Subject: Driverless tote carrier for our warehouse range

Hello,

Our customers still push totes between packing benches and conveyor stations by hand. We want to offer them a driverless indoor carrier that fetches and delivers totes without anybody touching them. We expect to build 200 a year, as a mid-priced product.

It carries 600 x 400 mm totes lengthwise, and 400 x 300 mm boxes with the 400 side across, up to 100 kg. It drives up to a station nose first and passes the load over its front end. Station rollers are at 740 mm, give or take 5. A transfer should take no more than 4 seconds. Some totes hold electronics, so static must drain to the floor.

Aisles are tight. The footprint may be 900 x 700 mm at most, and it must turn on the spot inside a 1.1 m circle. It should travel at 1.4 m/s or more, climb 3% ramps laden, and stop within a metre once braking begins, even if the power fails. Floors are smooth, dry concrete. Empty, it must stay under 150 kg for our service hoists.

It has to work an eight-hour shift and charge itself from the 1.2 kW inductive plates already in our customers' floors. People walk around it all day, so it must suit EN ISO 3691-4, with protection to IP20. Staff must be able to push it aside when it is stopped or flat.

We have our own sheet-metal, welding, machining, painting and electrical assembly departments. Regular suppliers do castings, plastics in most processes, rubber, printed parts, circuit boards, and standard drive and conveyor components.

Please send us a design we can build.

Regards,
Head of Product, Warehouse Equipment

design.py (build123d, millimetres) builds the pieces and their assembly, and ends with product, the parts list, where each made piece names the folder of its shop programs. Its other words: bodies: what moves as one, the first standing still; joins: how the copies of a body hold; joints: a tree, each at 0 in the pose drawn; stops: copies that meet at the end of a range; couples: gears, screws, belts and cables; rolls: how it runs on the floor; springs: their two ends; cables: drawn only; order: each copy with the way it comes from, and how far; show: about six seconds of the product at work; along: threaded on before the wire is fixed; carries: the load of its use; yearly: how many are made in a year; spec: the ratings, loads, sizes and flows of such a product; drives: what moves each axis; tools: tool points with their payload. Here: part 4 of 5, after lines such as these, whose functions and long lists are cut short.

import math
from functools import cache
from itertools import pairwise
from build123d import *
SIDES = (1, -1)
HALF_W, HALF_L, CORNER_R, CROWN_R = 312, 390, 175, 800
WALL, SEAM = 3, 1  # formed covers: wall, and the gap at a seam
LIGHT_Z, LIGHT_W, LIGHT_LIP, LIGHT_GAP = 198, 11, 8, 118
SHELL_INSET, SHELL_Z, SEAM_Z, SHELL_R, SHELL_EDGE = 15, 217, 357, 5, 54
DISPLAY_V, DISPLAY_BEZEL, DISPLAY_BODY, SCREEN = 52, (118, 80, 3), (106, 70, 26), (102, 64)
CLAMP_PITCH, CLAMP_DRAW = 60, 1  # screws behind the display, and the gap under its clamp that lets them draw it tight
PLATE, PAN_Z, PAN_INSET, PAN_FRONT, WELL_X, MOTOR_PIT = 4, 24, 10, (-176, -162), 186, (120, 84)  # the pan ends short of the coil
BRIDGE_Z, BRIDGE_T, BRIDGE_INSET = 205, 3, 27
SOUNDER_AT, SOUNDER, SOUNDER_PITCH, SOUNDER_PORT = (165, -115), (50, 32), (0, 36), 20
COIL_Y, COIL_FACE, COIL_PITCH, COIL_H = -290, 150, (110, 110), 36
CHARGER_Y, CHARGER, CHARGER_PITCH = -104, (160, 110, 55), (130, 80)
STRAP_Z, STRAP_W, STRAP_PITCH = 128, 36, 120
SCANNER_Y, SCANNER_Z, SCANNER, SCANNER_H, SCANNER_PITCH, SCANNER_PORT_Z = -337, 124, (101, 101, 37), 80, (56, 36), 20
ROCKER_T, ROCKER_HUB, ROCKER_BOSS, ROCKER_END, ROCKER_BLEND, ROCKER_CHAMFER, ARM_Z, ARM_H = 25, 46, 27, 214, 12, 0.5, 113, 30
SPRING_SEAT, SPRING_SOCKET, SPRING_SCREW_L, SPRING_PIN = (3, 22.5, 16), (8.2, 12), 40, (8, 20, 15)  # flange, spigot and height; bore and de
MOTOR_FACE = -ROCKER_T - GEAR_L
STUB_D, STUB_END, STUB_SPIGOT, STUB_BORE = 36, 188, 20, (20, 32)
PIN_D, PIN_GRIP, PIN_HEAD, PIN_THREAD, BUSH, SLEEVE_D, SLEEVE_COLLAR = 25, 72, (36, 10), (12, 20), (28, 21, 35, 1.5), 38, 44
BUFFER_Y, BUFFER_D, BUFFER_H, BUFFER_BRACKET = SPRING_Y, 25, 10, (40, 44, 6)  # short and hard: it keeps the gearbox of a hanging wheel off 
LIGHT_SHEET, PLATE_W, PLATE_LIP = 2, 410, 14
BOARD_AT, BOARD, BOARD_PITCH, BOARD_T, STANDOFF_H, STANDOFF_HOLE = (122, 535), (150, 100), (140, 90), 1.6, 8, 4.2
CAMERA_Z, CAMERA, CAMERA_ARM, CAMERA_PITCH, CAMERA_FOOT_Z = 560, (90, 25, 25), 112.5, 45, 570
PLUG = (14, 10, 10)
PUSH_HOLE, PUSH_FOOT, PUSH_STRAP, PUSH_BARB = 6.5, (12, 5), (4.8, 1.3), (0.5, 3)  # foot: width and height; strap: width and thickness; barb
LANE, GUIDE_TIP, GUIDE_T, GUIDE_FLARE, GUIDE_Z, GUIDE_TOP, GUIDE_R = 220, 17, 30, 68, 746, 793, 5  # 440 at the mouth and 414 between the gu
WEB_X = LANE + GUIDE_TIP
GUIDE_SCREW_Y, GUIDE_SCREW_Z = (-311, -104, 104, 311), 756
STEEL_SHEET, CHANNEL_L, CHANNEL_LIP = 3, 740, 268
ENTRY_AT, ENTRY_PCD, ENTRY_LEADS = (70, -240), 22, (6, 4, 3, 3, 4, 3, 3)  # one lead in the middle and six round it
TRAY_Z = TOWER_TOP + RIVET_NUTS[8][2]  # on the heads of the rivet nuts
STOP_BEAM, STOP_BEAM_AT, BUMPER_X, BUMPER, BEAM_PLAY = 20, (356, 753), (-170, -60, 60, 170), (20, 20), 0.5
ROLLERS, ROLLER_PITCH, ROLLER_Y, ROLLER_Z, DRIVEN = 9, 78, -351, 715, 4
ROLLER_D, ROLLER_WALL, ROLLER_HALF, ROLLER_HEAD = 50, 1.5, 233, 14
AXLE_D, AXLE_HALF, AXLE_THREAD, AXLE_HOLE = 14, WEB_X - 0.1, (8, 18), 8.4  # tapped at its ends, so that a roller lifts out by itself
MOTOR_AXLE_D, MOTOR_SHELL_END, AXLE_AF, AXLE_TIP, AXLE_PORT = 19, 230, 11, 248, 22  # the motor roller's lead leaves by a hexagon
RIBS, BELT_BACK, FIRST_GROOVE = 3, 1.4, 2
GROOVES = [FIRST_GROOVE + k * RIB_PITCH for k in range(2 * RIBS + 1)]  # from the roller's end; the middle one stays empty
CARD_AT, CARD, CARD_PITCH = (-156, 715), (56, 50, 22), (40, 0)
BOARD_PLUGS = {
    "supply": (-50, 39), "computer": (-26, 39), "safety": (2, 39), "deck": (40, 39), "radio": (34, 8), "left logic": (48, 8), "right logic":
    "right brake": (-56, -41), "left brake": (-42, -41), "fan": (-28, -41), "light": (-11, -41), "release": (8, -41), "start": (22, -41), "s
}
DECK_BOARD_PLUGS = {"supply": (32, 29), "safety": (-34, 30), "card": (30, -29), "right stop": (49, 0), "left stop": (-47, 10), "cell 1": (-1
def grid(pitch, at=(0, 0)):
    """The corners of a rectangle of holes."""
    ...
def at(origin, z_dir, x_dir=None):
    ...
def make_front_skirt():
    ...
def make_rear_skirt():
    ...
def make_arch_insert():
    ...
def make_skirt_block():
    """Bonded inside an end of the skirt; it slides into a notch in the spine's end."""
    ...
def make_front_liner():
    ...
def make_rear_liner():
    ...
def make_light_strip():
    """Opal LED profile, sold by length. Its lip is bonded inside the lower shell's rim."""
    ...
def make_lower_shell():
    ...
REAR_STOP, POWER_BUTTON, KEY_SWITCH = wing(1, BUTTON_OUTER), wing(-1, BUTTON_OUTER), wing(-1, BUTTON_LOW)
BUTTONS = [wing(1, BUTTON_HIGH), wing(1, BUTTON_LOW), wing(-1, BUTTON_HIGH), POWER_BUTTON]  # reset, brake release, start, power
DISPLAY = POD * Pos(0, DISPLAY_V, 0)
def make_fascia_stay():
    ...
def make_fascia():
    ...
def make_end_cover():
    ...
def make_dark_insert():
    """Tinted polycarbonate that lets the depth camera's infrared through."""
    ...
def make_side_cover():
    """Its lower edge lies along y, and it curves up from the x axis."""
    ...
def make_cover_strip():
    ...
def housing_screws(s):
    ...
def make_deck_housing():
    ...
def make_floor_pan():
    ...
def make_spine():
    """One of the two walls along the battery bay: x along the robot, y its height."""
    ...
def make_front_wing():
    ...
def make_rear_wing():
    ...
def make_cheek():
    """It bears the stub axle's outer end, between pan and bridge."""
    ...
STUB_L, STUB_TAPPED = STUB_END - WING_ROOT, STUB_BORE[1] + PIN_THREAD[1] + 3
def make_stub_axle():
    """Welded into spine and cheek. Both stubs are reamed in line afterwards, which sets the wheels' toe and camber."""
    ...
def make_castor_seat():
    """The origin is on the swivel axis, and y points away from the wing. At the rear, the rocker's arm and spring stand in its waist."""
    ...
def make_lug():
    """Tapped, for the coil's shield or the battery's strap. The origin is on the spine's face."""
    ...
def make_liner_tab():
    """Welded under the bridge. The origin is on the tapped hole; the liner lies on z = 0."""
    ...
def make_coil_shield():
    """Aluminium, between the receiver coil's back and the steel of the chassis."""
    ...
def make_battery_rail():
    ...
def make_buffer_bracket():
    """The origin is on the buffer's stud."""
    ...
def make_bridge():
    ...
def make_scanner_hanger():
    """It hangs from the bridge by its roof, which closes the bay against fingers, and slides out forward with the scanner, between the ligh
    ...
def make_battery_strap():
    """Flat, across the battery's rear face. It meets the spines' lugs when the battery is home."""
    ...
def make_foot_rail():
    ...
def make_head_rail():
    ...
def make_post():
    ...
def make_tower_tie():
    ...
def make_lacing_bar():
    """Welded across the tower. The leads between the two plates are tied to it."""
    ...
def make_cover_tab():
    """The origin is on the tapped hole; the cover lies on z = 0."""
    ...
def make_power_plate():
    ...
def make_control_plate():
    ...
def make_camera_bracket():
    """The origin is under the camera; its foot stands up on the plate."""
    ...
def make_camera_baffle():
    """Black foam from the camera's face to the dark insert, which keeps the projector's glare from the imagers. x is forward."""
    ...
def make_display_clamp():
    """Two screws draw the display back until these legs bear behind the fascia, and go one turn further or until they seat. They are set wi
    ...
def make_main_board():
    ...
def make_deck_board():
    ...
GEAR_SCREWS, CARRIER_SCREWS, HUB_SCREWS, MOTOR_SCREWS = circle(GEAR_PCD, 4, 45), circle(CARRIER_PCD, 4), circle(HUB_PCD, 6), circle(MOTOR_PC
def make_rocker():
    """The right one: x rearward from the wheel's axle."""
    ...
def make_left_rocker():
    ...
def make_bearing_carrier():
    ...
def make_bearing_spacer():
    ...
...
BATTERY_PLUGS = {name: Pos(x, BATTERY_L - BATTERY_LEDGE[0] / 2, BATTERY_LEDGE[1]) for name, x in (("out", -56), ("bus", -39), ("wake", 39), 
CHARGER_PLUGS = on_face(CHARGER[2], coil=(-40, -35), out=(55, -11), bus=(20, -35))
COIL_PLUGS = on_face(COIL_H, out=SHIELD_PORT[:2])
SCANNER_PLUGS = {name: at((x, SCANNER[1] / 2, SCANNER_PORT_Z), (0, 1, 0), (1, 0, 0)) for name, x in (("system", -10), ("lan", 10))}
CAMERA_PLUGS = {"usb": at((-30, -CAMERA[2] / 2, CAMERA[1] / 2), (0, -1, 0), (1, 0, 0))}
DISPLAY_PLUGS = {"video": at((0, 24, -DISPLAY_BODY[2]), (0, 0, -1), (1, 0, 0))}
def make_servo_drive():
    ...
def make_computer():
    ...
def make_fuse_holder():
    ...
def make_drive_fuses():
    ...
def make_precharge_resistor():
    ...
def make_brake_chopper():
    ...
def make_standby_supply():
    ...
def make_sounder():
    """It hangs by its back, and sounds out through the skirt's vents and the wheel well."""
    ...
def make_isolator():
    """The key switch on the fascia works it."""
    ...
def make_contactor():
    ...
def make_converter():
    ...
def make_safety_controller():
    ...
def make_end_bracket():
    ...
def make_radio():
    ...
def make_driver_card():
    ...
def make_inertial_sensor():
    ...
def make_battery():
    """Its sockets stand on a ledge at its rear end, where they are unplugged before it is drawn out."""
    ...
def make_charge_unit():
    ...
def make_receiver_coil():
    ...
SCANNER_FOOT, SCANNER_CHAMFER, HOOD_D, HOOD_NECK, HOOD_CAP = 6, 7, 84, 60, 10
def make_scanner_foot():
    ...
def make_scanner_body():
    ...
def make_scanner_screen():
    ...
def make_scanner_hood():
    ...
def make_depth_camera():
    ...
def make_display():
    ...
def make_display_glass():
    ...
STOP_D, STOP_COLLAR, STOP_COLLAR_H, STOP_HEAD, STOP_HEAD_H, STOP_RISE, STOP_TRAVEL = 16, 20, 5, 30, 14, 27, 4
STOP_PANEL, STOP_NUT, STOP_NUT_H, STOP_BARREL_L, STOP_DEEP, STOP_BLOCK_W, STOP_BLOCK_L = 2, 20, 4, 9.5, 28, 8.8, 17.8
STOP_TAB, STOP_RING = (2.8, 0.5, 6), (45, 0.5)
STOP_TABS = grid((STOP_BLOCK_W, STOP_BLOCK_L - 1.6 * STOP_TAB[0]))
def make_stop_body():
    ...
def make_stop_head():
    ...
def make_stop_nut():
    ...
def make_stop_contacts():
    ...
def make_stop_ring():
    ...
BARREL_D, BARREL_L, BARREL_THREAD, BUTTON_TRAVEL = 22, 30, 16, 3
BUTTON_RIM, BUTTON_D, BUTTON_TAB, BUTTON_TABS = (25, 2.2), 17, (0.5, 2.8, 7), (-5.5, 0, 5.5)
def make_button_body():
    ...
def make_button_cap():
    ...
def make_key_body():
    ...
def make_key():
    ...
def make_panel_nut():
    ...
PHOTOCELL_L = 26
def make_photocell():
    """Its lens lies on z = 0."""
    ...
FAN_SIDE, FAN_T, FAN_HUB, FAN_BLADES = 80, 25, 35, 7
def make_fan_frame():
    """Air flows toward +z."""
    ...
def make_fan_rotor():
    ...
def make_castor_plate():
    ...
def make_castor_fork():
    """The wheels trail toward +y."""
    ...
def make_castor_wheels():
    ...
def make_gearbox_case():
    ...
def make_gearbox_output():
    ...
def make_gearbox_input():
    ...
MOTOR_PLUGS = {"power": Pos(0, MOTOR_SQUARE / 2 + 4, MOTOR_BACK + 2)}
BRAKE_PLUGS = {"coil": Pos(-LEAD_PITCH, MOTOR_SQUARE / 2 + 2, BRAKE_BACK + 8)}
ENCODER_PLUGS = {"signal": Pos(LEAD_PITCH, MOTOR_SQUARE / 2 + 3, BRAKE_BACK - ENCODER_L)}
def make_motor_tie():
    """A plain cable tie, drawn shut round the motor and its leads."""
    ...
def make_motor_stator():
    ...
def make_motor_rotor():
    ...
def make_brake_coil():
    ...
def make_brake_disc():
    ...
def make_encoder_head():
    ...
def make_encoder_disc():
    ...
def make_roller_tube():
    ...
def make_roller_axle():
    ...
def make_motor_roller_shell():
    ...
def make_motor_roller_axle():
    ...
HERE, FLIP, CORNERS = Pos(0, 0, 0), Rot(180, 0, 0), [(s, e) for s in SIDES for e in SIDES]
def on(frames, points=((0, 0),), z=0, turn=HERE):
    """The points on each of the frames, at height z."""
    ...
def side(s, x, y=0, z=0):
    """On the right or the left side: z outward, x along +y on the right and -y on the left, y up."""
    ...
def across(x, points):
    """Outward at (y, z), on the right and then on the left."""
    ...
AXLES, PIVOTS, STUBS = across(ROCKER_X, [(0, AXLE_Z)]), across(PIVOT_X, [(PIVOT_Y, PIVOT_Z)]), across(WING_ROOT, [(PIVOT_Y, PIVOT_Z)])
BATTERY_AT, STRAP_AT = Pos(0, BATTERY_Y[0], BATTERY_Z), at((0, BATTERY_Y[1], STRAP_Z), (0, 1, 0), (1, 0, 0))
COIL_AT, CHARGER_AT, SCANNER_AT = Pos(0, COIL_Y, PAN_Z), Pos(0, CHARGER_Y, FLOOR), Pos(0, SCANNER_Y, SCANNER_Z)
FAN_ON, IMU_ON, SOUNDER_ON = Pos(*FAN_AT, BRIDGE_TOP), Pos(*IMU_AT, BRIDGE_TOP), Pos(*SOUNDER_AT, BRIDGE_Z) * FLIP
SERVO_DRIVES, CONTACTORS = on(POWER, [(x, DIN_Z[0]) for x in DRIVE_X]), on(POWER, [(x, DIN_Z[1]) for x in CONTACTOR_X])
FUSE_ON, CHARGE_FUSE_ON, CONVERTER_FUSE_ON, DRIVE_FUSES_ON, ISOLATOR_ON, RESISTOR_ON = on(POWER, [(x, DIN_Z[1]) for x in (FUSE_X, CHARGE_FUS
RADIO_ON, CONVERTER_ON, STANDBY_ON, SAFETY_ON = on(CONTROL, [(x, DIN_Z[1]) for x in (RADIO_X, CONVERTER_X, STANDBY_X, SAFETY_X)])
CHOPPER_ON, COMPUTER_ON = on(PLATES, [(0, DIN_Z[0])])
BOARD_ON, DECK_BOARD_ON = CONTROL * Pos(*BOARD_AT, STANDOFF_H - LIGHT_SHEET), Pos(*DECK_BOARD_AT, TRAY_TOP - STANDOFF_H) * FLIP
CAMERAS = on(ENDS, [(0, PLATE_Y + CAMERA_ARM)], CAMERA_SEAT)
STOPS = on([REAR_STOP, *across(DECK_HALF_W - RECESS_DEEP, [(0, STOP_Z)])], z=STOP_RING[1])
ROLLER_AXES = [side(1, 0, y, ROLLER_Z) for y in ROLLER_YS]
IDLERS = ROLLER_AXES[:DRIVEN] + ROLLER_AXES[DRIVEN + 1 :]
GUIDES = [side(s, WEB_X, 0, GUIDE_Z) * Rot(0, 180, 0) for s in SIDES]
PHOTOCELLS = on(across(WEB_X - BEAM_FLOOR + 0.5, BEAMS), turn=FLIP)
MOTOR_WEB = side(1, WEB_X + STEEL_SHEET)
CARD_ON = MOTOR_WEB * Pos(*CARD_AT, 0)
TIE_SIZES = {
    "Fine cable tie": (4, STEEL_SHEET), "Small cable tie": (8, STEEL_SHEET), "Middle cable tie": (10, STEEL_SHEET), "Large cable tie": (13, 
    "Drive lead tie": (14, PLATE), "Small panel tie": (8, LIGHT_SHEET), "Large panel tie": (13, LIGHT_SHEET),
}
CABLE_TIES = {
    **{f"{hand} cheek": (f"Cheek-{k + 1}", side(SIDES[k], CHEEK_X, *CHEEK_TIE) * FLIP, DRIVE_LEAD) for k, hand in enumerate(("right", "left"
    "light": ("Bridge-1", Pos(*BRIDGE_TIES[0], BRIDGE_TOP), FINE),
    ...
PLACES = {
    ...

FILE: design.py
    "Guide": GUIDES[:1],
    "Left guide": GUIDES[1:],
    "Guide screw": on(GUIDES, [(y, GUIDE_SCREW_Z - GUIDE_Z) for y in GUIDE_SCREW_Y], GUIDE_T),
    "Photocell": PHOTOCELLS,
    "Photocell nut": across(WEB_X + STEEL_SHEET, BEAMS),
    "Housing screw": housing_screws(1) + housing_screws(-1),
    "Motor roller shell": [ROLLER_AXES[DRIVEN]],
    "Motor roller axle": [ROLLER_AXES[DRIVEN]],
    "Torque plate": on(MOTOR_WEB, [(ROLLER_YS[DRIVEN], ROLLER_Z)]),
    "Torque nut": on(MOTOR_WEB, TORQUE_SCREWS, -STEEL_SHEET, FLIP),
    "Torque screw": on(MOTOR_WEB, TORQUE_SCREWS, PLATE),
    "Driver card": [CARD_ON],
    "Card screw": on(MOTOR_WEB, CARD_SCREWS, -STEEL_SHEET, FLIP),
    "Roller tube": IDLERS,
    "Roller axle": IDLERS,
    "Axle screw": [side(s, WEB_X + STEEL_SHEET, *spot) for s in SIDES for spot in AXLE_SCREWS[s]],
    "Finger guard": [side(1, -WEB_X, y, ROLLER_Z) for y in GUARD_YS],
    "Guard screw": [side(-1, WEB_X + STEEL_SHEET, *spot) for spot in GUARD_SCREWS],
    "Belt": [axis * Pos(0, 0, GROOVES[RIBS // 2 + k % 2 * (RIBS + 1)] - ROLLER_HALF) for k, axis in enumerate(ROLLER_AXES[:-1])],
}


def placed(name, piece):
    return [place * piece for place in PLACES[name]]


# ISO 4762 cap, ISO 7380 button and ISO 10642 countersunk screws: diameter and length
CAP_SIZES = {
    "Gearbox screw": (5, 20), "Motor screw": (5, 16), "Carrier screw": (6, 20), "Hub screw": (6, 16), "Castor screw": (8, 12),
    "Battery screw": (6, 12), "Strap screw": (6, 12), "Hanger screw": (5, 8), "Fan screw": (4, 30), "Sensor screw": (4, 8), "Foot screw": (8, 12),
    "Camera screw": (3, 8), "Tie screw": (6, 10), "Deck screw": (8, 25), "Ear screw": (5, 30), "Torque screw": (5, 10), "Axle screw": (8, 16), "Beam screw": (8, 16),
}
BUTTON_SIZES = {
    "Plate screw": (5, 16), "Rail screw": (5, 8), "Unit screw": (4, 10), "Board screw": (3, 6), "Bracket screw": (5, 8), "Shell screw": (5, 8), "Skirt screw": (5, 10),
    "Cover screw": (5, 12), "Tray screw": (5, 8), "Housing screw": (5, 8), "Card screw": (4, 10), "Coil screw": (5, 10), "Shield screw": (6, 10), "Sounder screw": (4, 10), "Guard screw": (4, 16),
    "Spring screw": (8, SPRING_SCREW_L), "Stay screw": (5, 10),
}
SUNK_SIZES = {"Pan screw": (5, 12), "Scanner screw": (4, 8), "Guide screw": (5, 40)}
CLINCH_SIZES = {"Clinch nut": 5, "Bridge nut": 5, "Fan nut": 4, "Rail nut": 5, "Bracket nut": 5, "Channel nut": 5, "Tie nut": 6, "Tray nut": 5, "Torque nut": 5}


def screws(name):
    (screw,) = [make(*sizes[name]) for make, sizes in ((make_cap_screw, CAP_SIZES), (make_button_screw, BUTTON_SIZES), (make_sunk_screw, SUNK_SIZES)) if name in sizes]
    return placed(name, screw)


def nuts(name):
    return placed(name, make_clinch_nut(CLINCH_SIZES[name]))


def cable_ties(name):
    return placed(name, make_cable_tie(*TIE_SIZES[name]))


if __name__ == "__main__":
    assembly = Compound(children=[
        *placed("Floor pan", make_floor_pan()),  # Floor pan
        *placed("Spine", make_spine()),  # Spine
        *placed("Front wing", make_front_wing()),  # Front wing
        *placed("Rear wing", make_rear_wing()),  # Rear wing
        *placed("Cheek", make_cheek()),  # Cheek
        *placed("Stub axle", make_stub_axle()),  # Stub axle
        *placed("Castor seat", make_castor_seat()),  # Castor seat
        *placed("Lug", make_lug()),  # Lug
        *placed("Battery rail", make_battery_rail()),  # Battery rail
        *placed("Buffer bracket", make_buffer_bracket()),  # Buffer bracket
        *placed("Bridge", make_bridge()),  # Bridge
        *placed("Liner tab", make_liner_tab()),  # Liner tab
        *placed("Weld nut", make_weld_nut()),  # Weld nut
        *placed("Spring nut", make_weld_nut()),  # Spring nut
        *nuts("Bridge nut"),  # Bridge nut
        *nuts("Fan nut"),  # Fan nut
        *placed("Buffer stud", make_buffer_stud(BUFFER_D)),  # Buffer stud
        *placed("Buffer rubber", make_buffer_rubber(BUFFER_D, BUFFER_H)),  # Buffer rubber
        *placed("Rocker", make_rocker()),  # Rocker
        *placed("Left rocker", make_left_rocker()),  # Left rocker
        *placed("Gearbox case", make_gearbox_case()),  # Gearbox case
        *placed("Gearbox output", make_gearbox_output()),  # Gearbox output
        *placed("Gearbox input", make_gearbox_input()),  # Gearbox input
        *placed("Motor stator", make_motor_stator()),  # Motor stator
        *placed("Motor rotor", make_motor_rotor()),  # Motor rotor
        *placed("Brake coil", make_brake_coil()),  # Brake coil
        *placed("Brake disc", make_brake_disc()),  # Brake disc
        *placed("Encoder head", make_encoder_head()),  # Encoder head
        *placed("Encoder disc", make_encoder_disc()),  # Encoder disc
        *placed("Bearing carrier", make_bearing_carrier()),  # Bearing carrier
        *placed("Wheel shaft", make_wheel_shaft()),  # Wheel shaft
        *screws("Gearbox screw"),  # Gearbox screw
        *screws("Motor screw"),  # Motor screw
        *screws("Carrier screw"),  # Carrier screw
        *placed("Wheel bearing outer", make_bearing_ring(True)),  # Wheel bearing outer
        *placed("Wheel bearing inner", make_bearing_ring(False)),  # Wheel bearing inner
        *placed("Bearing spacer", make_bearing_spacer()),  # Bearing spacer
        *placed("Inner spacer", make_inner_spacer()),  # Inner spacer
        *placed("Shaft seal", make_shaft_seal()),  # Shaft seal
        *placed("Circlip", make_circlip()),  # Circlip
        *placed("Wheel hub", make_wheel_hub()),  # Wheel hub
        *placed("Tread", make_tread()),  # Tread
        *screws("Hub screw"),  # Hub screw
        *placed("Pivot sleeve", make_pivot_sleeve()),  # Pivot sleeve
        *placed("Pivot bush", make_pivot_bush()),  # Pivot bush
        *placed("Pivot pin", make_pivot_pin()),  # Pivot pin
        *placed("Motor tie", make_motor_tie()),  # Motor tie
        *placed("Spring pin", make_spring_pin()),  # Spring pin
        *placed("Drive spring", make_drive_spring()),  # Drive spring
        *placed("Spring seat", make_spring_seat()),  # Spring seat
        *screws("Spring screw"),  # Spring screw
        *placed("Castor plate", make_castor_plate()),  # Castor plate
        *placed("Castor fork", make_castor_fork()),  # Castor fork
        *placed("Castor wheels", make_castor_wheels()),  # Castor wheels
        *screws("Castor screw"),  # Castor screw
        *placed("Battery", make_battery()),  # Battery
        *placed("Battery strap", make_battery_strap()),  # Battery strap
        *screws("Battery screw"),  # Battery screw
        *screws("Strap screw"),  # Strap screw
        *placed("Charge unit", make_charge_unit()),  # Charge unit
        *screws("Pan screw"),  # Pan screw
        *placed("Receiver coil", make_receiver_coil()),  # Receiver coil
        *placed("Coil shield", make_coil_shield()),  # Coil shield
        *screws("Coil screw"),  # Coil screw
        *screws("Shield screw"),  # Shield screw
        *placed("Scanner hanger", make_scanner_hanger()),  # Scanner hanger
        *placed("Scanner foot", make_scanner_foot()),  # Scanner foot
        *placed("Scanner body", make_scanner_body()),  # Scanner body
        *placed("Scanner screen", make_scanner_screen()),  # Scanner screen
        *placed("Scanner hood", make_scanner_hood()),  # Scanner hood
        *screws("Scanner screw"),  # Scanner screw
        *screws("Hanger screw"),  # Hanger screw
        *placed("Bridge grommet", make_grommet(BRIDGE_T)),  # Bridge grommet
        *placed("Fan frame", make_fan_frame()),  # Fan frame
        *placed("Fan rotor", make_fan_rotor()),  # Fan rotor
        *screws("Fan screw"),  # Fan screw
        *placed("Inertial sensor", make_inertial_sensor()),  # Inertial sensor
        *screws("Sensor screw"),  # Sensor screw
        *placed("Sounder", make_sounder()),  # Sounder
        *screws("Sounder screw"),  # Sounder screw
        *placed("Foot rail", make_foot_rail()),  # Foot rail
        *placed("Head rail", make_head_rail()),  # Head rail
        *placed("Post", make_post()),  # Post
        *placed("Tower tie", make_tower_tie()),  # Tower tie
        *placed("Cover tab", make_cover_tab()),  # Cover tab
        *placed("Lacing bar", make_lacing_bar()),  # Lacing bar
        *placed("Plate rivet nut", make_rivet_nut(5)),  # Plate rivet nut
        *placed("Deck rivet nut", make_rivet_nut(8)),  # Deck rivet nut
        *screws("Foot screw"),  # Foot screw
        *placed("Power plate", make_power_plate()),  # Power plate
        *placed("Control plate", make_control_plate()),  # Control plate
        *screws("Plate screw"),  # Plate screw
        *placed("Plate grommet", make_grommet(LIGHT_SHEET)),  # Plate grommet
        *nuts("Rail nut"),  # Rail nut
        *placed("Mounting rail", make_din_rail()),  # Mounting rail
        *screws("Rail screw"),  # Rail screw
        *placed("Servo drive", make_servo_drive()),  # Servo drive
        *placed("Brake chopper", make_brake_chopper()),  # Brake chopper
        *placed("Computer", make_computer()),  # Computer
        *placed("End bracket", make_end_bracket()),  # End bracket
        *placed("Main fuse", make_fuse_holder()),  # Main fuse
        *placed("Charge fuse", make_fuse_holder()),  # Charge fuse
        *placed("Converter fuse", make_fuse_holder()),  # Converter fuse
        *placed("Drive fuses", make_drive_fuses()),  # Drive fuses
        *placed("Precharge resistor", make_precharge_resistor()),  # Precharge resistor
        *placed("Standby supply", make_standby_supply()),  # Standby supply
        *placed("Isolator", make_isolator()),  # Isolator
        *placed("Contactor", make_contactor()),  # Contactor
        *placed("Converter", make_converter()),  # Converter
        *placed("Safety controller", make_safety_controller()),  # Safety controller
        *placed("Radio", make_radio()),  # Radio
        *placed("Main board", make_main_board()),  # Main board
        *placed("Deck board", make_deck_board()),  # Deck board
        *placed("Standoff", make_standoff()),  # Standoff
        *screws("Board screw"),  # Board screw
        *placed("Camera bracket", make_camera_bracket()),  # Camera bracket
        *nuts("Bracket nut"),  # Bracket nut
        *screws("Bracket screw"),  # Bracket screw
        *placed("Depth camera", make_depth_camera()),  # Depth camera
        *placed("Camera baffle", make_camera_baffle()),  # Camera baffle
        *screws("Camera screw"),  # Camera screw
        *cable_ties("Fine cable tie"),  # Fine cable tie
        *cable_ties("Small cable tie"),  # Small cable tie
        *cable_ties("Middle cable tie"),  # Middle cable tie
        *cable_ties("Large cable tie"),  # Large cable tie
        *cable_ties("Loom tie"),  # Loom tie
        *cable_ties("Drive lead tie"),  # Drive lead tie
        *cable_ties("Small panel tie"),  # Small panel tie
        *cable_ties("Large panel tie"),  # Large panel tie
        *placed("Rear skirt", make_rear_skirt()),  # Rear skirt
        *placed("Front skirt", make_front_skirt()),  # Front skirt
        *placed("Rear liner", make_rear_liner()),  # Rear liner
        *placed("Front liner", make_front_liner()),  # Front liner
        *placed("Light strip", make_light_strip()),  # Light strip
        *placed("Lower shell", make_lower_shell()),  # Lower shell
        *placed("Fascia", make_fascia()),  # Fascia
        *placed("Arch insert", make_arch_insert()),  # Arch insert
        *placed("Skirt block", make_skirt_block()),  # Skirt block
        *screws("Skirt screw"),  # Skirt screw
        *screws("Shell screw"),  # Shell screw
        *placed("Heat insert", make_heat_insert()),  # Heat insert
        *placed("Fascia stay", make_fascia_stay()),  # Fascia stay
        *screws("Stay screw"),  # Stay screw
        *placed("Side cover", make_side_cover()),  # Side cover
        *placed("Cover strip", make_cover_strip()),  # Cover strip
        *placed("End cover", make_end_cover()),  # End cover
        *placed("Dark insert", make_dark_insert()),  # Dark insert
        *placed("Deck housing", make_deck_housing()),  # Deck housing
        *screws("Cover screw"),  # Cover screw
        *placed("Display", make_display()),  # Display
        *placed("Display glass", make_display_glass()),  # Display glass
        *placed("Display clamp", make_display_clamp()),  # Display clamp
        *screws("Unit screw"),  # Unit screw
        *placed("Stop ring", make_stop_ring()),  # Stop ring
        *placed("Stop body", make_stop_body()),  # Stop body
        *placed("Stop head", make_stop_head()),  # Stop head
        *placed("Stop contacts", make_stop_contacts()),  # Stop contacts
        *placed("Stop nut", make_stop_nut()),  # Stop nut
        *placed("Button body", make_button_body()),  # Button body
        *placed("Button cap", make_button_cap()),  # Button cap
        *placed("Power button cap", make_button_cap()),  # Power button cap
        *placed("Key body", make_key_body()),  # Key body
        *placed("Key", make_key()),  # Key
        *placed("Panel nut", make_panel_nut()),  # Panel nut
        *placed("Motor channel", make_motor_channel()),  # Motor channel
        *placed("Belt channel", make_belt_channel()),  # Belt channel
        *placed("Cross tie", make_cross_tie()),  # Cross tie
        *nuts("Channel nut"),  # Channel nut
        *placed("Edge trim", make_edge_trim()),  # Edge trim
        *nuts("Tie nut"),  # Tie nut
        *screws("Tie screw"),  # Tie screw
        *placed("Deck tray", make_deck_tray()),  # Deck tray
        *placed("Cable entry", make_cable_entry()),  # Cable entry
        *nuts("Tray nut"),  # Tray nut
        *screws("Tray screw"),  # Tray screw
        *screws("Deck screw"),  # Deck screw
        *placed("Backstop", make_backstop()),  # Backstop
        *placed("Front plate", make_front_plate()),  # Front plate
        *nuts("Clinch nut"),  # Clinch nut
        *placed("Ear spacer", make_ear_spacer()),  # Ear spacer
        *screws("Ear screw"),  # Ear screw
        *placed("Stop beam", make_stop_beam()),  # Stop beam
        *screws("Beam screw"),  # Beam screw
        *placed("Bumper stud", make_buffer_stud(BUMPER[0])),  # Bumper stud
        *placed("Bumper rubber", make_buffer_rubber(*BUMPER)),  # Bumper rubber
        *placed("Guide", make_guide()),  # Guide
        *placed("Left guide", make_left_guide()),  # Left guide
        *screws("Guide screw"),  # Guide screw
        *placed("Photocell", make_photocell()),  # Photocell
        *placed("Photocell nut", make_photocell_nut()),  # Photocell nut
        *screws("Housing screw"),  # Housing screw
        *placed("Motor roller shell", make_motor_roller_shell()),  # Motor roller shell
        *placed("Motor roller axle", make_motor_roller_axle()),  # Motor roller axle
        *placed("Torque plate", make_torque_plate()),  # Torque plate
        *nuts("Torque nut"),  # Torque nut
        *screws("Torque screw"),  # Torque screw
        *placed("Driver card", make_driver_card()),  # Driver card
        *screws("Card screw"),  # Card screw
        *placed("Roller tube", make_roller_tube()),  # Roller tube
        *placed("Roller axle", make_roller_axle()),  # Roller axle
        *screws("Axle screw"),  # Axle screw
        *placed("Finger guard", make_finger_guard()),  # Finger guard
        *screws("Guard screw"),  # Guard screw
        *placed("Belt", make_belt()),  # Belt
    ])


# ---------------------------------------------------------------- harness

X, Y, Z = (lambda x: {0: x}), (lambda y: {1: y}), (lambda z: {2: z})  # a run to this coordinate; X(..) | Y(..) runs aslant
BEND, LOOP_R = 3.1, 50  # a fixed bend, in diameters, and the radius of a drive lead's slack loop


def plug(frame, plugs, name):
    return frame * plugs[name] * Pos(0, 0, PLUG[2])


def out_of(end):
    return (end * Pos(0, 0, 1)).position - end.position


def abreast(end, point):
    """The place on a plug's axis that lies abreast of the point."""
    way = tuple(out_of(end))
    k = max(range(3), key=lambda i: abs(way[i]))
    return end.position + Vector(way) * ((tuple(point)[k] - tuple(end.position)[k]) / way[k])


def lane(middle, d, here):
    """The corners before and behind a grip that holds the lead along its x."""
    return sorted([(middle * Pos(s * (BEND * d + PUSH_STRAP[0] / 2), 0, 0)).position for s in SIDES], key=lambda p: (p - here).length)


def tied(name, clock=270):
    """A run through a cable tie. The lead lies against the strap, farthest from the sheet at 90 degrees."""
    _, place, size = CABLE_TIES[name]
    bundle = TIE_SIZES[size][0]
    return lambda d, here: lane(place * Pos(0, 0, PUSH_FOOT[1] + bundle / 2) * Rot(clock, 0, 0) * Pos(0, (bundle - d) / 2, 0), d, here)


def sealed(hole):
    """A run through the cable entry of the deck's tray."""
    return lambda d, here: lane(Pos(*ENTRY_AT, TRAY_Z + LIGHT_SHEET / 2) * Pos(*ENTRY_HOLES[hole]) * Rot(0, 90, 0), d, here)

def cable(d, start, end, *runs, finish="black rubber", on_body="frame"):
    """A lead from plug to plug, in straight runs and bends. One that starts on a rocker moves with it up to its first bend, the slack loop."""
    r, run_to = BEND * d, lambda p, run: Vector([run.get(k, v) for k, v in enumerate(p)])
    corners = [start.position, abreast(start, run_to(start.position, runs[0]))]
    for run in runs[1:]:
        corners += run(d, corners[-1]) if callable(run) else [run_to(corners[-1], run)]
    last = abreast(end, corners[-1])
    far = [k for k, v in enumerate(last - corners[-1]) if abs(v) >= 2 * r]
    if len(far) > 1:
        corners.append(run_to(corners[-1], {far[0]: tuple(last)[far[0]]}))
    corners += [last, end.position]
    corners = [p for p, q in zip(corners, corners[1:] + [Vector()]) if (p - q).length > 0.01]
    ways = [(q - p).normalized() for p, q in pairwise(corners)]
    through = [(corners[0], ways[0])]
    for k, (corner, before, after) in enumerate(zip(corners[1:], ways, ways[1:])):
        back = (r if k or on_body == "frame" else LOOP_R) * math.tan(math.radians(before.get_angle(after)) / 2)
        through += [(corner - before * back, before), (corner + after * back, after)] * (back > 0.1)
    through.append((corners[-1], ways[-1]))
    through = through[:1] + [b for a, b in pairwise(through) if (a[0] - b[0]).length > 0.5]
    return {"d": d, "finish": finish, "through": [["frame" if k > 1 else on_body, [round(v, 2) for v in p], [round(v, 4) for v in way]] for k, (p, way) in enumerate(through)]}


def ends(frame, plugs):
    return {name: plug(frame, plugs, name) for name in plugs}


main, deck = ({name: frame * Pos(*spot, BOARD_T) for name, spot in plugs.items()} for frame, plugs in ((BOARD_ON, BOARD_PLUGS), (DECK_BOARD_ON, DECK_BOARD_PLUGS)))
battery, charger, computer, safety = ends(BATTERY_AT, BATTERY_PLUGS), ends(CHARGER_AT, CHARGER_PLUGS), ends(COMPUTER_ON, COMPUTER_PLUGS), ends(SAFETY_ON, SAFETY_PLUGS)
isolator, converter, scanner, card = ends(ISOLATOR_ON, ISOLATOR_PLUGS), ends(CONVERTER_ON, CONVERTER_PLUGS), ends(SCANNER_AT, SCANNER_PLUGS), ends(CARD_ON, CARD_PLUGS)
drive_fuses, resistor, standby, radio = ends(DRIVE_FUSES_ON, DRIVE_FUSES_PLUGS), ends(RESISTOR_ON, RESISTOR_PLUGS), ends(STANDBY_ON, STANDBY_PLUGS), ends(RADIO_ON, RADIO_PLUGS)
fuse, charge_fuse, converter_fuse = (ends(frame, FUSE_PLUGS) for frame in (FUSE_ON, CHARGE_FUSE_ON, CONVERTER_FUSE_ON))
first, second = (ends(frame, CONTACTOR_PLUGS) for frame in CONTACTORS)
left_drive, right_drive = (ends(frame, DRIVE_PLUGS) for frame in SERVO_DRIVES)
right_motor, left_motor = (ends(axle, MOTOR_PLUGS | BRAKE_PLUGS | ENCODER_PLUGS) for axle in AXLES)
rear_camera, front_camera = (plug(frame, CAMERA_PLUGS, "usb") for frame in CAMERAS)
coil, chopper, imu, sounder, display = plug(COIL_AT, COIL_PLUGS, "out"), plug(CHOPPER_ON, CHOPPER_PLUGS, "supply"), plug(IMU_ON, IMU_PLUGS, "bus"), plug(SOUNDER_ON, SOUNDER_PLUGS, "supply"), plug(DISPLAY, DISPLAY_PLUGS, "video")
reset, release, start, power, key_switch, rear_stop = on([*BUTTONS, KEY_SWITCH], z=-BARREL_L - BUTTON_TAB[2], turn=FLIP) + on(STOPS[0], STOP_TABS[:1], -STOP_DEEP - STOP_TAB[2], FLIP)
right_stop, left_stop = (stop * at((STOP_TABS[2][0], STOP_TABS[2][1], -STOP_DEEP - 2), (0, -1, 0)) for stop in STOPS[1:])
cells, roller = on(PHOTOCELLS, z=-PHOTOCELL_L, turn=FLIP), ROLLER_AXES[DRIVEN] * Pos(0, 0, AXLE_TIP)
fan, light = FAN_ON * at((-FAN_SIDE / 2, 0, FAN_T - 2), (-1, 0, 0)), at((SHELL_INSET + LIGHT_W - HALF_W, -100, SHELL_Z), (1, 0, 0))
RED, ORANGE, YELLOW, GREEN, GREY = "red rubber", "orange rubber", "yellow rubber", "green rubber", "grey rubber"

# Push-in ties hold the leads to chassis, tower and deck. Where leads run side by side in front of the units they are also bundled to each other
HARNESS = [
    # 48 V, twin core: 10 across is 6 mm2, and 7.5 is 2.5 mm2
    cable(8, coil, charger["coil"], Z(118), finish=ORANGE),
    cable(10, charger["out"], charge_fuse["out"], Z(230), tied("charge"), tied("rear 4", 25), Y(287) | Z(383), finish=RED),
    cable(10, battery["charge"], charge_fuse["feed"], Z(389), finish=RED),
    cable(10, battery["out"], fuse["feed"], Z(389), finish=RED),
    cable(10, fuse["out"], isolator["feed"], Y(285), finish=RED),
    cable(10, isolator["out"], first["low"], Y(291), finish=RED),
    cable(10, first["top"], second["low"], Y(291), finish=RED),
    cable(10, second["top"], drive_fuses["feed"], Y(291), finish=RED),
    cable(4, second["low_tap"], resistor["low"], Y(273), finish=RED),
    cable(4, second["top_tap"], resistor["top"], Y(273), finish=RED),
    cable(7.5, drive_fuses["left"], left_drive["supply"], Y(286), Z(315), finish=RED),
    cable(7.5, drive_fuses["right"], right_drive["supply"], Y(290), finish=RED),
    cable(6, drive_fuses["chopper"], chopper, Y(285), finish=RED),
    cable(10, isolator["aux"], converter_fuse["out"], Y(306), finish=RED),
    cable(7.5, converter_fuse["feed"], converter["feed"], Y(279), X(88) | Z(378), tied("rear 3", 35), tied("front 1", 175), X(-126) | Y(-316) | Z(357), finish=RED),
    cable(4, key_switch, isolator["coil"], Y(317), Y(297), X(-126), finish=RED),
    cable(4, power, battery["wake"], Y(307), Y(279), X(39)),
    # motors: each lead is tied on its motor and again on the cheek beside the pivot, and flexes in the loop between; none crosses the battery's bay
    cable(8, right_motor["power"], right_drive["motor"], X(152), tied("right cheek", 245), X(140) | Y(259) | Z(196), finish=ORANGE, on_body="right rocker"),
    cable(8, left_motor["power"], left_drive["motor"], X(-152), tied("left cheek", 85), X(-134) | Y(260) | Z(206), finish=ORANGE, on_body="left rocker"),
    cable(6, right_motor["signal"], right_drive["encoder"], X(152), tied("right cheek", 65), Y(134), X(120) | Y(253) | Z(222), finish=GREEN, on_body="right rocker"),
    cable(6, left_motor["signal"], left_drive["encoder"], X(-164), tied("left cheek"), X(-157) | Y(253) | Z(179), finish=GREEN, on_body="left rocker"),
    cable(4, right_motor["coil"], main["right brake"], X(163), tied("right cheek", 345), Y(119) | Z(128), X(150) | Y(133), tied("rear 4", 280), tied("front 4", 175), Y(-185), tied("board 1", 145), Y(-195) | Z(425), tied("board 2", 135), Y(-216) | Z(478), on_body="right rocker"),
    cable(4, left_motor["coil"], main["left brake"], X(-152), tied("left cheek", 340), X(-151) | Y(134) | Z(125), tied("rear 1", 315), tied("front 1", 65), tied("riser", 335), Z(536), X(-36) | Y(-214), X(26) | Z(516), on_body="left rocker"),
    # 24 V
    cable(7, converter["out"], main["supply"], Y(-320), X(53) | Y(-274) | Z(548), finish=RED),
    cable(5, main["computer"], standby["feed"], Y(-264), Z(475), Y(-308)),
    cable(5, standby["out"], computer["supply"], Y(-310)),
    cable(4, standby["reserve"], main["reserve"], Y(-320), X(58), Z(435), Y(-280)),
    cable(6, main["safety"], safety["supply"], Y(-210), X(145) | Y(-297) | Z(487)),
    cable(4, main["radio"], radio["supply"], Y(-209), X(10) | Y(-289) | Z(459)),
    cable(4, main["left logic"], left_drive["logic"], Y(-220), X(151) | Y(-202) | Z(477), tied("board 2", 10), X(177) | Y(-191) | Z(425), tied("board 1", 10), Z(332), Y(-153), tied("front 4", 0), X(93) | Y(-37) | Z(320), tied("rear 2", 205), Y(170) | Z(342), X(-96) | Y(247) | Z(326)),
    cable(4, main["right logic"], right_drive["logic"], Y(-214), Z(485), tied("board 2", 260), Y(-193) | Z(425), tied("board 1", 260), X(180) | Z(337), tied("front 4", 90), tied("rear 4", 125), X(132) | Y(207) | Z(360), Y(247) | Z(309)),
    cable(3, fan, main["fan"], X(116), Z(254), tied("front 4", 315), X(169) | Y(-190), tied("board 1", 60), Y(-193) | Z(425), tied("board 2", 55), X(147) | Y(-210) | Z(482)),
    cable(4, light, main["light"], X(-267), tied("light"), tied("front 1", 310), X(-161) | Z(316), tied("riser", 155), Z(540), X(-56) | Y(-183), X(111) | Y(-216) | Z(494)),
    cable(3, sounder, main["sounder"], Z(222), X(181) | Y(-100) | Z(316), tied("front 4", 240), Y(-187), tied("board 1", 95), Y(-196) | Z(425), tied("board 2", 90), Y(-210)),
    cable(4, release, main["release"], Y(315), X(-71) | Y(187) | Z(356), tied("rear 2", 65), Y(76) | Z(337), tied("front 4", 45), Y(-182), tied("board 1", 315), Y(-189) | Z(424), tied("board 2", 315), X(160) | Y(-214) | Z(485)),
    cable(4, start, main["start"], Y(306), X(153) | Y(197) | Z(346), tied("rear 4", 170), tied("front 4", 130), Y(-181), tied("board 1", 200), X(192) | Y(-189) | Z(420), tied("board 2", 190), X(198) | Y(-214)),
    # safety circuit
    cable(6, scanner["system"], safety["scanner"], Y(-262), tied("scanner", 125), Y(-115) | Z(198), tied("front 2", 190), Y(-234), X(1) | Y(-298) | Z(367), finish=YELLOW),
    cable(5, safety["left"], left_drive["safe"], Y(-294), X(101) | Z(363), tied("front 3", 150), X(-5) | Y(32) | Z(324), tied("rear 2", 130), Y(165) | Z(352), X(-112) | Y(250) | Z(339), finish=YELLOW),
    cable(5, safety["right"], right_drive["safe"], Y(-293), Z(358), tied("front 3", 230), tied("rear 3", 170), Y(162) | Z(353), Y(248), finish=YELLOW),
    cable(4, safety["first"], first["coil"], Y(-293), X(-35) | Z(511), tied("top", 105), Y(163) | Z(545), X(-76) | Y(277) | Z(459), finish=YELLOW),
    cable(4, safety["second"], second["coil"], Y(-292), Z(357), tied("front 4", 275), Y(-53), tied("rear 4", 235), Y(143), X(72) | Y(166) | Z(355), X(-2) | Y(277) | Z(383), finish=YELLOW),
    cable(4, rear_stop, safety["stop"], Y(304), X(-98) | Y(235) | Z(524), tied("top", 190), X(-65) | Y(-186) | Z(537), X(88) | Y(-291) | Z(473), finish=YELLOW),
    cable(4, reset, safety["reset"], Y(304), X(-141) | Y(176) | Z(346), tied("rear 1", 215), X(-173) | Y(-58), tied("front 1", 10), X(-143) | Y(-289) | Z(374), X(50) | Z(451), finish=YELLOW),
    cable(6, safety["deck"], deck["safety"], Y(-301), X(-74) | Y(-270) | Z(571), finish=YELLOW),
    cable(4, right_stop, deck["right stop"], Z(701), tied("right web 2", 50), Y(-205) | Z(650), tied("tray 1", 10), sealed(1), X(49) | Z(572), finish=YELLOW),
    cable(4, left_stop, deck["left stop"], Z(719), tied("left web 2", 50), Y(-205) | Z(650), tied("tray 2", 40), tied("tray 3", 40), Y(-202), X(76) | Y(-210), sealed(4), X(-12) | Y(-246) | Z(572), finish=YELLOW),
    # data
    cable(6, scanner["lan"], computer["scanner"], Y(-253), Z(175), tied("scanner", 315), X(-8) | Y(-105), tied("front 3", 340), Y(-175), X(93) | Y(-268) | Z(258), finish=GREEN),
    cable(4, battery["bus"], computer["battery"], Z(247), X(-64) | Y(205) | Z(351), tied("rear 2", 275), X(-111) | Y(-56) | Z(324), tied("front 2", 315), Y(-174), X(-89) | Y(-263) | Z(259), finish=GREY),
    cable(4, charger["bus"], computer["charger"], Z(100), X(-21) | Y(-83) | Z(318), tied("front 2", 0), X(-134) | Y(-227), X(-31) | Y(-263) | Z(258), finish=GREY),
    cable(4, imu, computer["imu"], Z(297), tied("front 2", 135), Y(-223) | Z(343), X(-68) | Y(-267) | Z(277), finish=GREY),
    cable(4, standby["signal"], computer["standby"], Y(-313), finish=GREY),
    cable(5, computer["bus"], left_drive["bus"], Y(-269), X(-115) | Y(-244) | Z(336), tied("front 2", 65), Y(-69) | Z(338), tied("rear 1", 80), Y(248) | Z(357), finish=GREY),
    cable(5, left_drive["link"], right_drive["bus"], Y(250), Z(283), X(62), finish=GREY),
    cable(4, computer["board"], main["bus"], Y(-262), Z(367), X(174), Z(527), Y(-226), finish=GREY),
    cable(5, computer["radio"], radio["lan"], Y(-286), X(-165), finish=GREEN),
    cable(5, front_camera, computer["front"], Y(-259), Y(-239) | Z(549), X(-32) | Z(566), X(-55) | Y(-283) | Z(492), finish=GREY),
    cable(4, rear_camera, computer["rear"], Y(254), X(-99) | Y(179) | Z(549), tied("top", 325), Y(-287) | Z(510), X(-95) | Y(-281) | Z(317), finish=GREY),
    cable(5, display, computer["display"], Y(312), X(-59) | Y(169) | Z(347), tied("rear 2", 0), Y(71), Y(5) | Z(323), tied("front 2", 255), Y(-275), finish=GREY),
    # deck
    cable(7, main["deck"], deck["supply"], Y(-220), X(25) | Y(-250) | Z(561)),
    cable(6, card["supply"], deck["card"], Z(656), Y(-209), sealed(0), X(11) | Y(-219) | Z(565)),
    cable(5, roller, card["motor"], X(264), Z(663), X(220), Y(-71), X(251), finish=ORANGE),
    cable(3, cells[0], deck["cell 3"], X(266), tied("right web 4"), tied("right web 3"), tied("right web 2"), Y(-161), Y(-221) | Z(648), tied("tray 1", 210), X(117), sealed(2), X(0) | Y(-254) | Z(572)),
    cable(3, cells[1], deck["cell 4"], X(267), tied("right web 1", 15), Y(-265) | Z(666), tied("tray 1", 135), sealed(6), X(27) | Y(-228) | Z(576)),
    cable(3, cells[2], deck["cell 2"], X(-266), tied("left web 4"), tied("left web 3"), tied("left web 2"), Y(-161), Y(-223) | Z(648), tied("tray 2", 220), tied("tray 3", 220), sealed(3), X(-1) | Y(-226) | Z(576)),
    cable(3, cells[3], deck["cell 1"], X(-267), tied("left web 1", 110), Y(-265) | Z(666), tied("tray 2", 145), tied("tray 3", 145), sealed(5), X(0) | Y(-258) | Z(576)),
]


# ---------------------------------------------------------------- the product


def every(*names):
    return [f"{name}-{k + 1}" for name in names for k in range(len(PLACES[name]))]


def share(k, parts, *names):
    """The k-th of so many equal shares of each piece's copies."""
    return [copy for name in names for n in [len(PLACES[name]) // parts] for copy in every(name)[k * n : (k + 1) * n]]


def place_of(copy):
    name, number = copy.rsplit("-", 1)
    return PLACES[name][int(number) - 1]


def origin(copy, z=0):
    return [round(v, 3) for v in (place_of(copy) * Pos(0, 0, z)).position]


def axis(copy, way=1):
    return [round(way * v, 4) + 0.0 for v in out_of(place_of(copy))]


def put(copies, way, travel):
    return [{"put": [copies] if isinstance(copies, str) else copies, "from": list(way), "travel": travel}]


def fit(copies, travel=40, way=1):
    """Each copy comes in along its own axis."""
    return [step for line in dict.fromkeys(tuple(axis(c, way)) for c in copies) for step in put([c for c in copies if tuple(axis(c, way)) == line], line, travel)]


def group(name, first, *steps):
    return [{"group": name, "steps": [{"put": [first] if isinstance(first, str) else first}] + sum(steps, [])}]


def made(material, finish, *names):
    return {name: {"folder": name.lower().replace(" ", "_"), "material": material, "finish": finish} for name in names}


def bought(name, material, finish, threads=(), **grams):
    """The pieces of one unit, each with its mass. The threads are those of the first."""
    pieces = {piece.replace("_", " "): {"bought": name, "material": material, "finish": finish, "grams": g} for piece, g in grams.items()}
    return pieces | {piece: entry | {"threads": list(threads)} for piece, entry in list(pieces.items())[: bool(threads)]}


COARSE = {3: 0.5, 4: 0.7, 5: 0.8, 6: 1, 8: 1.25, 12: 1.75}


def tapped(d, points, z0, z1, pitch=None, male=False):
    return [{"male": male, "d": d, "pitch": pitch or COARSE[d], "from": [x, y, z0], "to": [x, y, z1]} for x, y in points]


AXIS = [(0, 0)]
AXLE_THREADS = [thread for s in SIDES for thread in tapped(AXLE_THREAD[0], AXIS, s * AXLE_HALF, s * (AXLE_HALF - AXLE_THREAD[1]))]
STEEL, ALUMINIUM, SHEET_ALUMINIUM = "mild steel S235", "aluminium 6061-T6", "aluminium 5052-H32"
ORANGE_PLASTIC, ORANGE_PAINT, NAVY, BLACK = "#f0481c plastic", "#f0481c paint", "#16224a plastic", "#1c1c20 plastic"
BARREL, STOP_BUTTON, PUSH_BUTTON = tapped(BARREL_D, AXIS, 0, -BARREL_THREAD, 1, True), "emergency stop button 16 mm, 30 mm head, twist release, 2 NC", "panel push button 22 mm, momentary, flush, 5 A"
CASTOR = "twin-wheel swivel castor 75, polyurethane, electrically conductive to EN 12533 (under 10 kohm), 100 kg, plate 80 x 66"
PIECES = {
    **made(STEEL, "black paint", "Floor pan", "Spine", "Front wing", "Rear wing", "Cheek", "Stub axle", "Castor seat", "Lug", "Battery rail", "Buffer bracket", "Bridge", "Liner tab"),
    **made(STEEL, "black paint", "Foot rail", "Head rail", "Post", "Tower tie", "Cover tab", "Lacing bar", "Scanner hanger", "Motor channel", "Belt channel"),
    **made(STEEL, "zinc steel", "Battery strap", "Camera bracket", "Fascia stay", "Cross tie", "Torque plate"),
    **made("structural steel S355", ORANGE_PAINT, "Front plate"),
    **made("spring steel", "blackened steel", "Drive spring"),
    **made("steel C45", "blackened steel", "Wheel shaft", "Inner spacer", "Pivot pin", "Pivot sleeve", "Spring seat"),
    **made(ALUMINIUM, "aluminium", "Rocker", "Left rocker", "Bearing carrier", "Bearing spacer", "Wheel hub", "Stop beam"),
    **made(SHEET_ALUMINIUM, "aluminium", "Power plate", "Control plate", "Display clamp", "Coil shield"),
    **made(SHEET_ALUMINIUM, ORANGE_PAINT, "Backstop"),
    **made(SHEET_ALUMINIUM, "black paint", "Deck tray"),
    **made("acetal (POM)", BLACK, "Finger guard"),
    **made("foam", "black rubber", "Camera baffle"),
    **made("ABS", ORANGE_PLASTIC, "Front skirt", "Rear skirt", "Lower shell", "Side cover", "End cover", "Deck housing", "Cover strip", "Skirt block"),
    **made("ABS", NAVY, "Front liner", "Rear liner"),
    **made("ABS", "#1d4c74 plastic", "Arch insert"),
    **made("PC", NAVY, "Dark insert"),
    **made("PA12", ORANGE_PAINT, "Fascia"),
    **made("HDPE", BLACK, "Guide", "Left guide"),
    **made("TPU", "#1f3f9c plastic", "Tread"),
    **made("FR4", "green plastic", "Main board", "Deck board"),
    **{name: {"bought": f"ISO4762 M{d}x{length}"} for name, (d, length) in CAP_SIZES.items()},
    **{name: {"bought": f"ISO7380 M{d}x{length}", "finish": "blackened steel" if name == "Skirt screw" else "zinc steel"} for name, (d, length) in BUTTON_SIZES.items()},
    **{name: {"bought": f"ISO10642 M{d}x{length}", "finish": "zinc steel"} for name, (d, length) in SUNK_SIZES.items()},
    **{name: {"bought": f"CLINCH M{d}"} for name, d in CLINCH_SIZES.items()},
    **{name: {"bought": standard} for name, standard in {"Photocell nut": "ISO4035 M8x1", "Standoff": "STANDOFF M3x8", "Heat insert": "INSERT M5x8", "Spring pin": "ISO2338 8x20", "Wheel bearing outer": "BEARING 6005", "Wheel bearing inner": "BEARING 6005"}.items()},
    **bought("hexagon weld nut DIN 929 M8", "steel", "black paint", tapped(8, AXIS, -0.9, 6.5), Weld_nut=6),
    **bought("hexagon weld nut DIN 929 M8", "steel", "black paint", tapped(8, AXIS, -0.9, 6.5), Spring_nut=6),
    **{name: {"bought": "push-mount cable tie 4.8 x 200 with barb for a 6.5 hole, nylon, 220 N", "material": "PA6", "finish": BLACK, "grams": 1} for name in TIE_SIZES},
    "Motor tie": {"bought": "cable tie 4.8 x 300, nylon, 220 N", "material": "PA6", "finish": BLACK, "grams": 1.7, "flexible": True},
    **bought("blind rivet nut M5, flat head, sheet 0.5-3, steel", "steel", "zinc steel", tapped(5, AXIS, -6.5, -12), Plate_rivet_nut=2),
    **bought("blind rivet nut M8, flat head, sheet 0.5-3, steel", "steel", "zinc steel", tapped(8, AXIS, -8.5, -16.5), Deck_rivet_nut=6.7),
    **bought("aluminium round spacer M5 x 18, plain, outside 10", "aluminium", "aluminium", Ear_spacer=3),
    **bought("shaft circlip DIN 471 25 x 1.2, groove 23.9 x 1.3", "spring steel", "blackened steel", Circlip=1.9),
    **bought("rotary shaft seal 32 x 42 x 7, type A, nbr", "rubber NBR", "black rubber", Shaft_seal=9),
    **bought("flanged plain bush 25 x 28 x 21, flange 35, plastic", "acetal (POM)", "grey plastic", Pivot_bush=4.4),
    **bought("rubber stop buffer 25 x 10, 70 Shore A, one stud M6 x 10", "steel", "zinc steel", tapped(6, AXIS, 0, -10, male=True), Buffer_stud=10),
    **bought("rubber stop buffer 25 x 10, 70 Shore A, one stud M6 x 10", "rubber NR", "black rubber", Buffer_rubber=4.5),
    **bought("rubber stop buffer 20 x 20, one stud M6 x 10", "steel", "zinc steel", tapped(6, AXIS, 0, -10, male=True), Bumper_stud=7),
    **bought("rubber stop buffer 20 x 20, one stud M6 x 10", "rubber NR", "black rubber", Bumper_rubber=6.5),
    **bought("split cable entry grommet for a 40 mm hole, seven leads, IP54", "rubber", "black rubber", Cable_entry=9),
    **bought("rubber grommet for a 40 mm hole, 40 x 32, 3 mm panel", "rubber", "black rubber", Bridge_grommet=7),
    **bought("rubber grommet for a 40 mm hole, 40 x 32, 2 mm panel", "rubber", "black rubber", Plate_grommet=6),
    **bought("rubber edge trim for 3 mm sheet, cut to length", "rubber", "black rubber", Edge_trim=4),
    **bought("elastic ribbed belt 3 PJ 290 for conveyor rollers", "rubber EPDM", "black rubber", Belt=6),
    **bought("top-hat rail 35 x 7.5, EN 60715, 380 long", "steel", "zinc steel", Mounting_rail=130),
    **bought("end bracket for top-hat rail 35, 6 wide, snap-on, with steel claw", "PA6", "grey plastic", End_bracket=6),
    **bought(CASTOR, "steel", "zinc steel", Castor_plate=220, Castor_fork=250),
    **bought(CASTOR, "PA6", BLACK, Castor_wheels=210),
    **bought("planetary gearbox size 60, 15:1, 40 N m, splined shaft ISO 14 6 x 13 x 16", "steel", "dark grey paint", tapped(5, GEAR_SCREWS, -ROCKER_T, -ROCKER_T - 10) + tapped(5, MOTOR_SCREWS, MOTOR_FACE, MOTOR_FACE + 12), Gearbox_case=620, Gearbox_output=330, Gearbox_input=150),
    **bought("brushless servo motor 48 V 400 W, 1.1 N m, 3500 rpm, flange 60, with 24 V spring brake 0.7 N m and safety encoder, IP54", "steel", "black paint", Motor_stator=900, Motor_rotor=380, Brake_coil=380, Brake_disc=50, Encoder_head=50, Encoder_disc=10),
    **bought("motor roller 50 x 463, 24 V 60 W, geared, antistatic, with holding brake 7 N m, head for ribbed belts, axle hexagon 11 and tapped M8", "steel", "zinc steel", AXLE_THREADS[1:], Motor_roller_axle=1100, Motor_roller_shell=900),
    **bought("conveyor roller 50 x 1.5 x 466, zinc-plated, antistatic, bearings 6002, head for ribbed belts, axle 14 tapped M8", "steel", "zinc steel", AXLE_THREADS, Roller_axle=560, Roller_tube=930),
    **bought("driver card for a motor roller, 24 V 4 A, NPN inputs", "ABS", BLACK, tapped(4, grid(CARD_PITCH), 0, 9), Driver_card=70),
    **bought("servo drive 48 V, 12 A, 30 A peak, with 24 V logic supply, CANopen, safe stop 1 and safe torque off, for top-hat rail", "aluminium", "black paint", Servo_drive=500),
    **bought("brake chopper 48 V, closing at 58 V, with its resistor for 500 W in pulses, for top-hat rail", "aluminium", "black paint", Brake_chopper=280),
    **bought("fanless industrial computer 24 V 45 W, for top-hat rail", "aluminium", "dark grey paint", Computer=1500),
    **bought("fuse holder for top-hat rail, two poles, with fuse 30 A 80 V DC", "PA6", "light grey plastic", Main_fuse=160),
    **bought("fuse holder for top-hat rail, two poles, with fuse 32 A 80 V DC", "PA6", "light grey plastic", Charge_fuse=160),
    **bought("fuse holder for top-hat rail, two poles, with fuse 10 A 80 V DC", "PA6", "light grey plastic", Converter_fuse=160),
    **bought("fuse block for top-hat rail, three ways, with fuses 16, 10 and 16 A 80 V DC", "PA6", "light grey plastic", Drive_fuses=280),
    **bought("precharge resistor 22 ohm, housed, with thermal fuse, for top-hat rail", "aluminium", "aluminium", Precharge_resistor=130),
    **bought("uninterruptible supply 24 V 5 A with lithium iron phosphate pack 1.5 Ah, protection and thermistor, for top-hat rail", "aluminium", "dark grey paint", Standby_supply=950),
    **bought("electronic sounder 24 V 1 W, 95 dB at 1 m, IP20", "ABS", BLACK, tapped(4, grid(SOUNDER_PITCH), 0, 9), Sounder=55),
    **bought("battery isolating relay 48 V 100 A, two poles, fused coil, for top-hat rail", "PA6", "light grey plastic", Isolator=240),
    **bought("DC safety contactor 48 V 60 A, coil 24 V, mirror contacts, for top-hat rail", "PA6", "grey plastic", Contactor=420),
    **bought("DC-DC converter 48 V to 24 V 360 W, for top-hat rail", "aluminium", "aluminium", Converter=1100),
    **bought("safety controller 24 V with speed monitor, for top-hat rail", "PC", "#f2c200 plastic", Safety_controller=520),
    **bought("wireless LAN client 24 V 5 W, for top-hat rail", "aluminium", "dark grey paint", Radio=330),
    **bought("inertial sensor, six axes, CAN", "aluminium", "black paint", Inertial_sensor=50),
    **bought("lithium iron phosphate battery 48 V 30 Ah with protection, thermistors and management board with on-off input, IP20", "aluminium", "#27408b paint", [{"male": False, "d": 6, "pitch": 1, "from": [x, BATTERY_L, z], "to": [x, BATTERY_L - 12, z]} for x, z in grid((STRAP_PITCH, 0), (0, STRAP_Z - BATTERY_Z))], Battery=13500),
    **bought("inductive charge unit 48 V 1.2 kW, CAN, IP20", "aluminium", "black paint", tapped(5, grid(CHARGER_PITCH), 0, 10), Charge_unit=1400),
    **bought("inductive receiver coil 1.2 kW, potted", "PA6", BLACK, tapped(5, grid(COIL_PITCH), COIL_H, COIL_H - 10), Receiver_coil=1700),
    **bought("safety laser scanner 24 V 4 W, 275 degrees, IP65", "aluminium", "#f2c200 paint", tapped(4, grid(SCANNER_PITCH), 0, SCANNER_FOOT), Scanner_foot=130),
    **bought("safety laser scanner 24 V 4 W, 275 degrees, IP65", "PC", BLACK, Scanner_body=420, Scanner_hood=110),
    **bought("safety laser scanner 24 V 4 W, 275 degrees, IP65", "PC", "#8aa0c8 plastic", Scanner_screen=0.5),
    **bought("depth camera, USB 5 V 3 W", "aluminium", "aluminium", tapped(3, grid((CAMERA_PITCH, 0)), 0, 7), Depth_camera=72),
    **bought("panel display 4.3 inch, USB 5 V 2 W", "ABS", BLACK, tapped(4, grid((CLAMP_PITCH, 0)), -DISPLAY_BODY[2], 9 - DISPLAY_BODY[2]), Display=190),
    **bought("panel display 4.3 inch, USB 5 V 2 W", "glass", "#e4e8f0 plastic", Display_glass=16),
    **bought("yellow legend disc 45 for a 16 mm emergency stop", "PC", "#f2c200 plastic", Stop_ring=1),
    **bought(STOP_BUTTON, "PA6", "#f2c200 plastic", tapped(STOP_D, AXIS, -0.5, -STOP_BARREL_L, 1, True), Stop_body=5),
    **bought(STOP_BUTTON, "PA6", "#c8141a plastic", Stop_head=6),
    **bought(STOP_BUTTON, "PA6", "grey plastic", tapped(STOP_D, AXIS, -STOP_PANEL, -STOP_PANEL - STOP_NUT_H, 1), Stop_nut=1.5, Stop_contacts=5),
    **bought(PUSH_BUTTON, "stainless steel 304", "black paint", BARREL, Button_body=29, Button_cap=5),
    **bought(PUSH_BUTTON, "stainless steel 304", "#2456c8 paint", Power_button_cap=5),
    **bought("barrel key switch 22 mm, two positions, two make contacts, 5 A", "zinc alloy", "black paint", BARREL, Key_body=36, Key=12),
    **bought("hexagon nut M22 x 1 for panel devices, 25 across flats", "brass", "nickel", tapped(BARREL_D, AXIS, -WALL, -WALL - 3, 1), Panel_nut=5),
    **bought("through-beam photocell M8 x 1, 24 V", "stainless steel 304", "stainless steel 304", tapped(8, AXIS, 0, 4 - PHOTOCELL_L, 1, True), Photocell=8),
    **bought("ball-bearing fan 24 V 2 W, 80 square", "PBT-GF30", BLACK, Fan_frame=60, Fan_rotor=25),
    **bought("LED light profile 24 V 20 W, opal PVC, colour-changing, cut to length", "PVC", "#f4f4ff plastic", Light_strip=700),
}
PIECES["Pivot pin"]["threads"] = tapped(PIN_THREAD[0], AXIS, PIN_PILOT_END - PIN_RELIEF[1], PIN_TIP, male=True)
PIECES["Stub axle"]["threads"] = tapped(PIN_THREAD[0], AXIS, STUB_L - STUB_BORE[1] - 3, STUB_L - STUB_TAPPED)

BODIES, JOINTS, JOINS, STOPS_AT, COUPLES, DRIVES, SPRUNG = {"frame": ["Floor pan-1"]}, [], [], [], [], [], []
EAST, NORTH, UPWARD, DOWNWARD = (1, 0, 0), (0, 1, 0), (0, 0, 1), (0, 0, -1)


def joint(name, on_body, copies, way, kind="hinge", **more):
    """A body and its joint, which lies at the origin of the first copy."""
    BODIES[name] = copies
    JOINTS.append({"name": name, "type": kind, "on": on_body, "moves": name, "at": origin(copies[0]), "axis": list(way), **more})


def join(how, firsts, seconds):
    """Joins in pairs; the shorter list is shared out evenly."""
    n = max(len(firsts), len(seconds))
    JOINS.extend([firsts[k * len(firsts) // n], seconds[k * len(seconds) // n], how] for k in range(n))


CHANNELS = every("Motor channel", "Belt channel")
# The chassis and the tower are MAG-welded; the weld nuts are projection-welded.
join("weld", every("Spine", "Front wing", "Rear wing", "Cheek", "Battery rail", "Spring nut"), ["Floor pan-1"])
join("weld", every("Spine", "Front wing", "Rear wing", "Cheek", "Liner tab", "Weld nut"), ["Bridge-1"])
for wall, plates in (("Spine", ("Front wing", "Rear wing", "Castor seat", "Stub axle", "Lug")), ("Rear wing", ("Cheek", "Buffer bracket")), ("Cheek", ("Stub axle",))):
    for name in plates:
        join("weld", every(name), every(wall))
join("weld", every("Castor seat"), [f"{end} wing-{k}" for k in (1, 2) for end in ("Rear", "Front")])
for rails in ("Foot rail", "Head rail"):
    join("weld", every("Post"), every(rails) * 2)
for s in range(2):
    join("weld", share(s, 2, "Tower tie")[:1], share(s, 2, "Post"))
    join("weld", share(s, 2, "Tower tie")[1:], every("Head rail"))
    join("weld", every("Lacing bar"), [share(s, 2, "Tower tie")[k] for k in (0, 0, 1)])
join("weld", every("Cover tab"), [f"Post-{CORNERS.index((math.copysign(1, p.position.X), math.copysign(1, p.position.Y))) + 1}" for p in PLACES["Cover tab"]])
join("crimp", every("Plate rivet nut"), every("Foot rail", "Head rail"))
join("crimp", every("Deck rivet nut"), every("Head rail")[::-1] * 2)
join("press", every("Clinch nut"), ["Backstop-1", "Backstop-1", "Front plate-1", "Front plate-1"] * 2)
for nut, sheets in (("Bridge nut", ["Bridge-1"]), ("Fan nut", ["Bridge-1"]), ("Rail nut", every("Power plate", "Control plate")), ("Bracket nut", every("Power plate", "Control plate")), ("Channel nut", CHANNELS), ("Torque nut", CHANNELS[:1]), ("Tie nut", every("Cross tie")), ("Tray nut", every("Cross tie")[::3])):
    join("press", every(nut), sheets)
join("snap", every("Edge trim"), CHANNELS)
join("press", every("Standoff"), every("Control plate", "Deck tray"))
join("snap", every("Bridge grommet"), ["Bridge-1"])
join("snap", every("Plate grommet"), every("Power plate", "Control plate"))
join("snap", every("Cable entry"), ["Deck tray-1"])

for name in TIE_SIZES:
    join("snap", every(name), [sheet for sheet, _, size in CABLE_TIES.values() if size == name])
join("tie", every("Motor tie"), every("Motor stator"))
join("press", every("Heat insert"), ["Fascia-1"])
ON_RAILS = [every("Servo drive", "Brake chopper"), every("Main fuse", "Charge fuse", "Converter fuse", "Drive fuses", "Isolator", "Contactor", "Precharge resistor"), every("Computer"), every("Radio", "Converter", "Standby supply", "Safety controller")]
for units, rail in zip(ON_RAILS, every("Mounting rail")):
    join("snap", units, [rail])
join("snap", every("End bracket"), every("Mounting rail")[2:3] * 2 + every("Mounting rail")[3:] * 3)
# The ABS parts are bonded with a methacrylate; the dark inserts, which it would craze, the baffles and the light strip with acrylic tape.
for pieces, onto in (("Skirt block", ("Rear skirt", "Front skirt")), ("Rear liner", ("Rear skirt",)), ("Front liner", ("Front skirt",)), ("Arch insert", ("Rear skirt",)), ("Light strip", ("Lower shell",)), ("Fascia", ("Lower shell",)), ("Cover strip", ("Side cover",)), ("Dark insert", ("End cover",)), ("Camera baffle", ("Depth camera",))):
    join("glue", every(pieces), every(*onto))
join("glue", ["Display glass-1"], ["Display-1"])  # bonded by the display's maker
ROCKERS = every("Rocker", "Left rocker")
join("press", every("Pivot sleeve"), ROCKERS)
join("press", every("Spring pin"), ROCKERS)
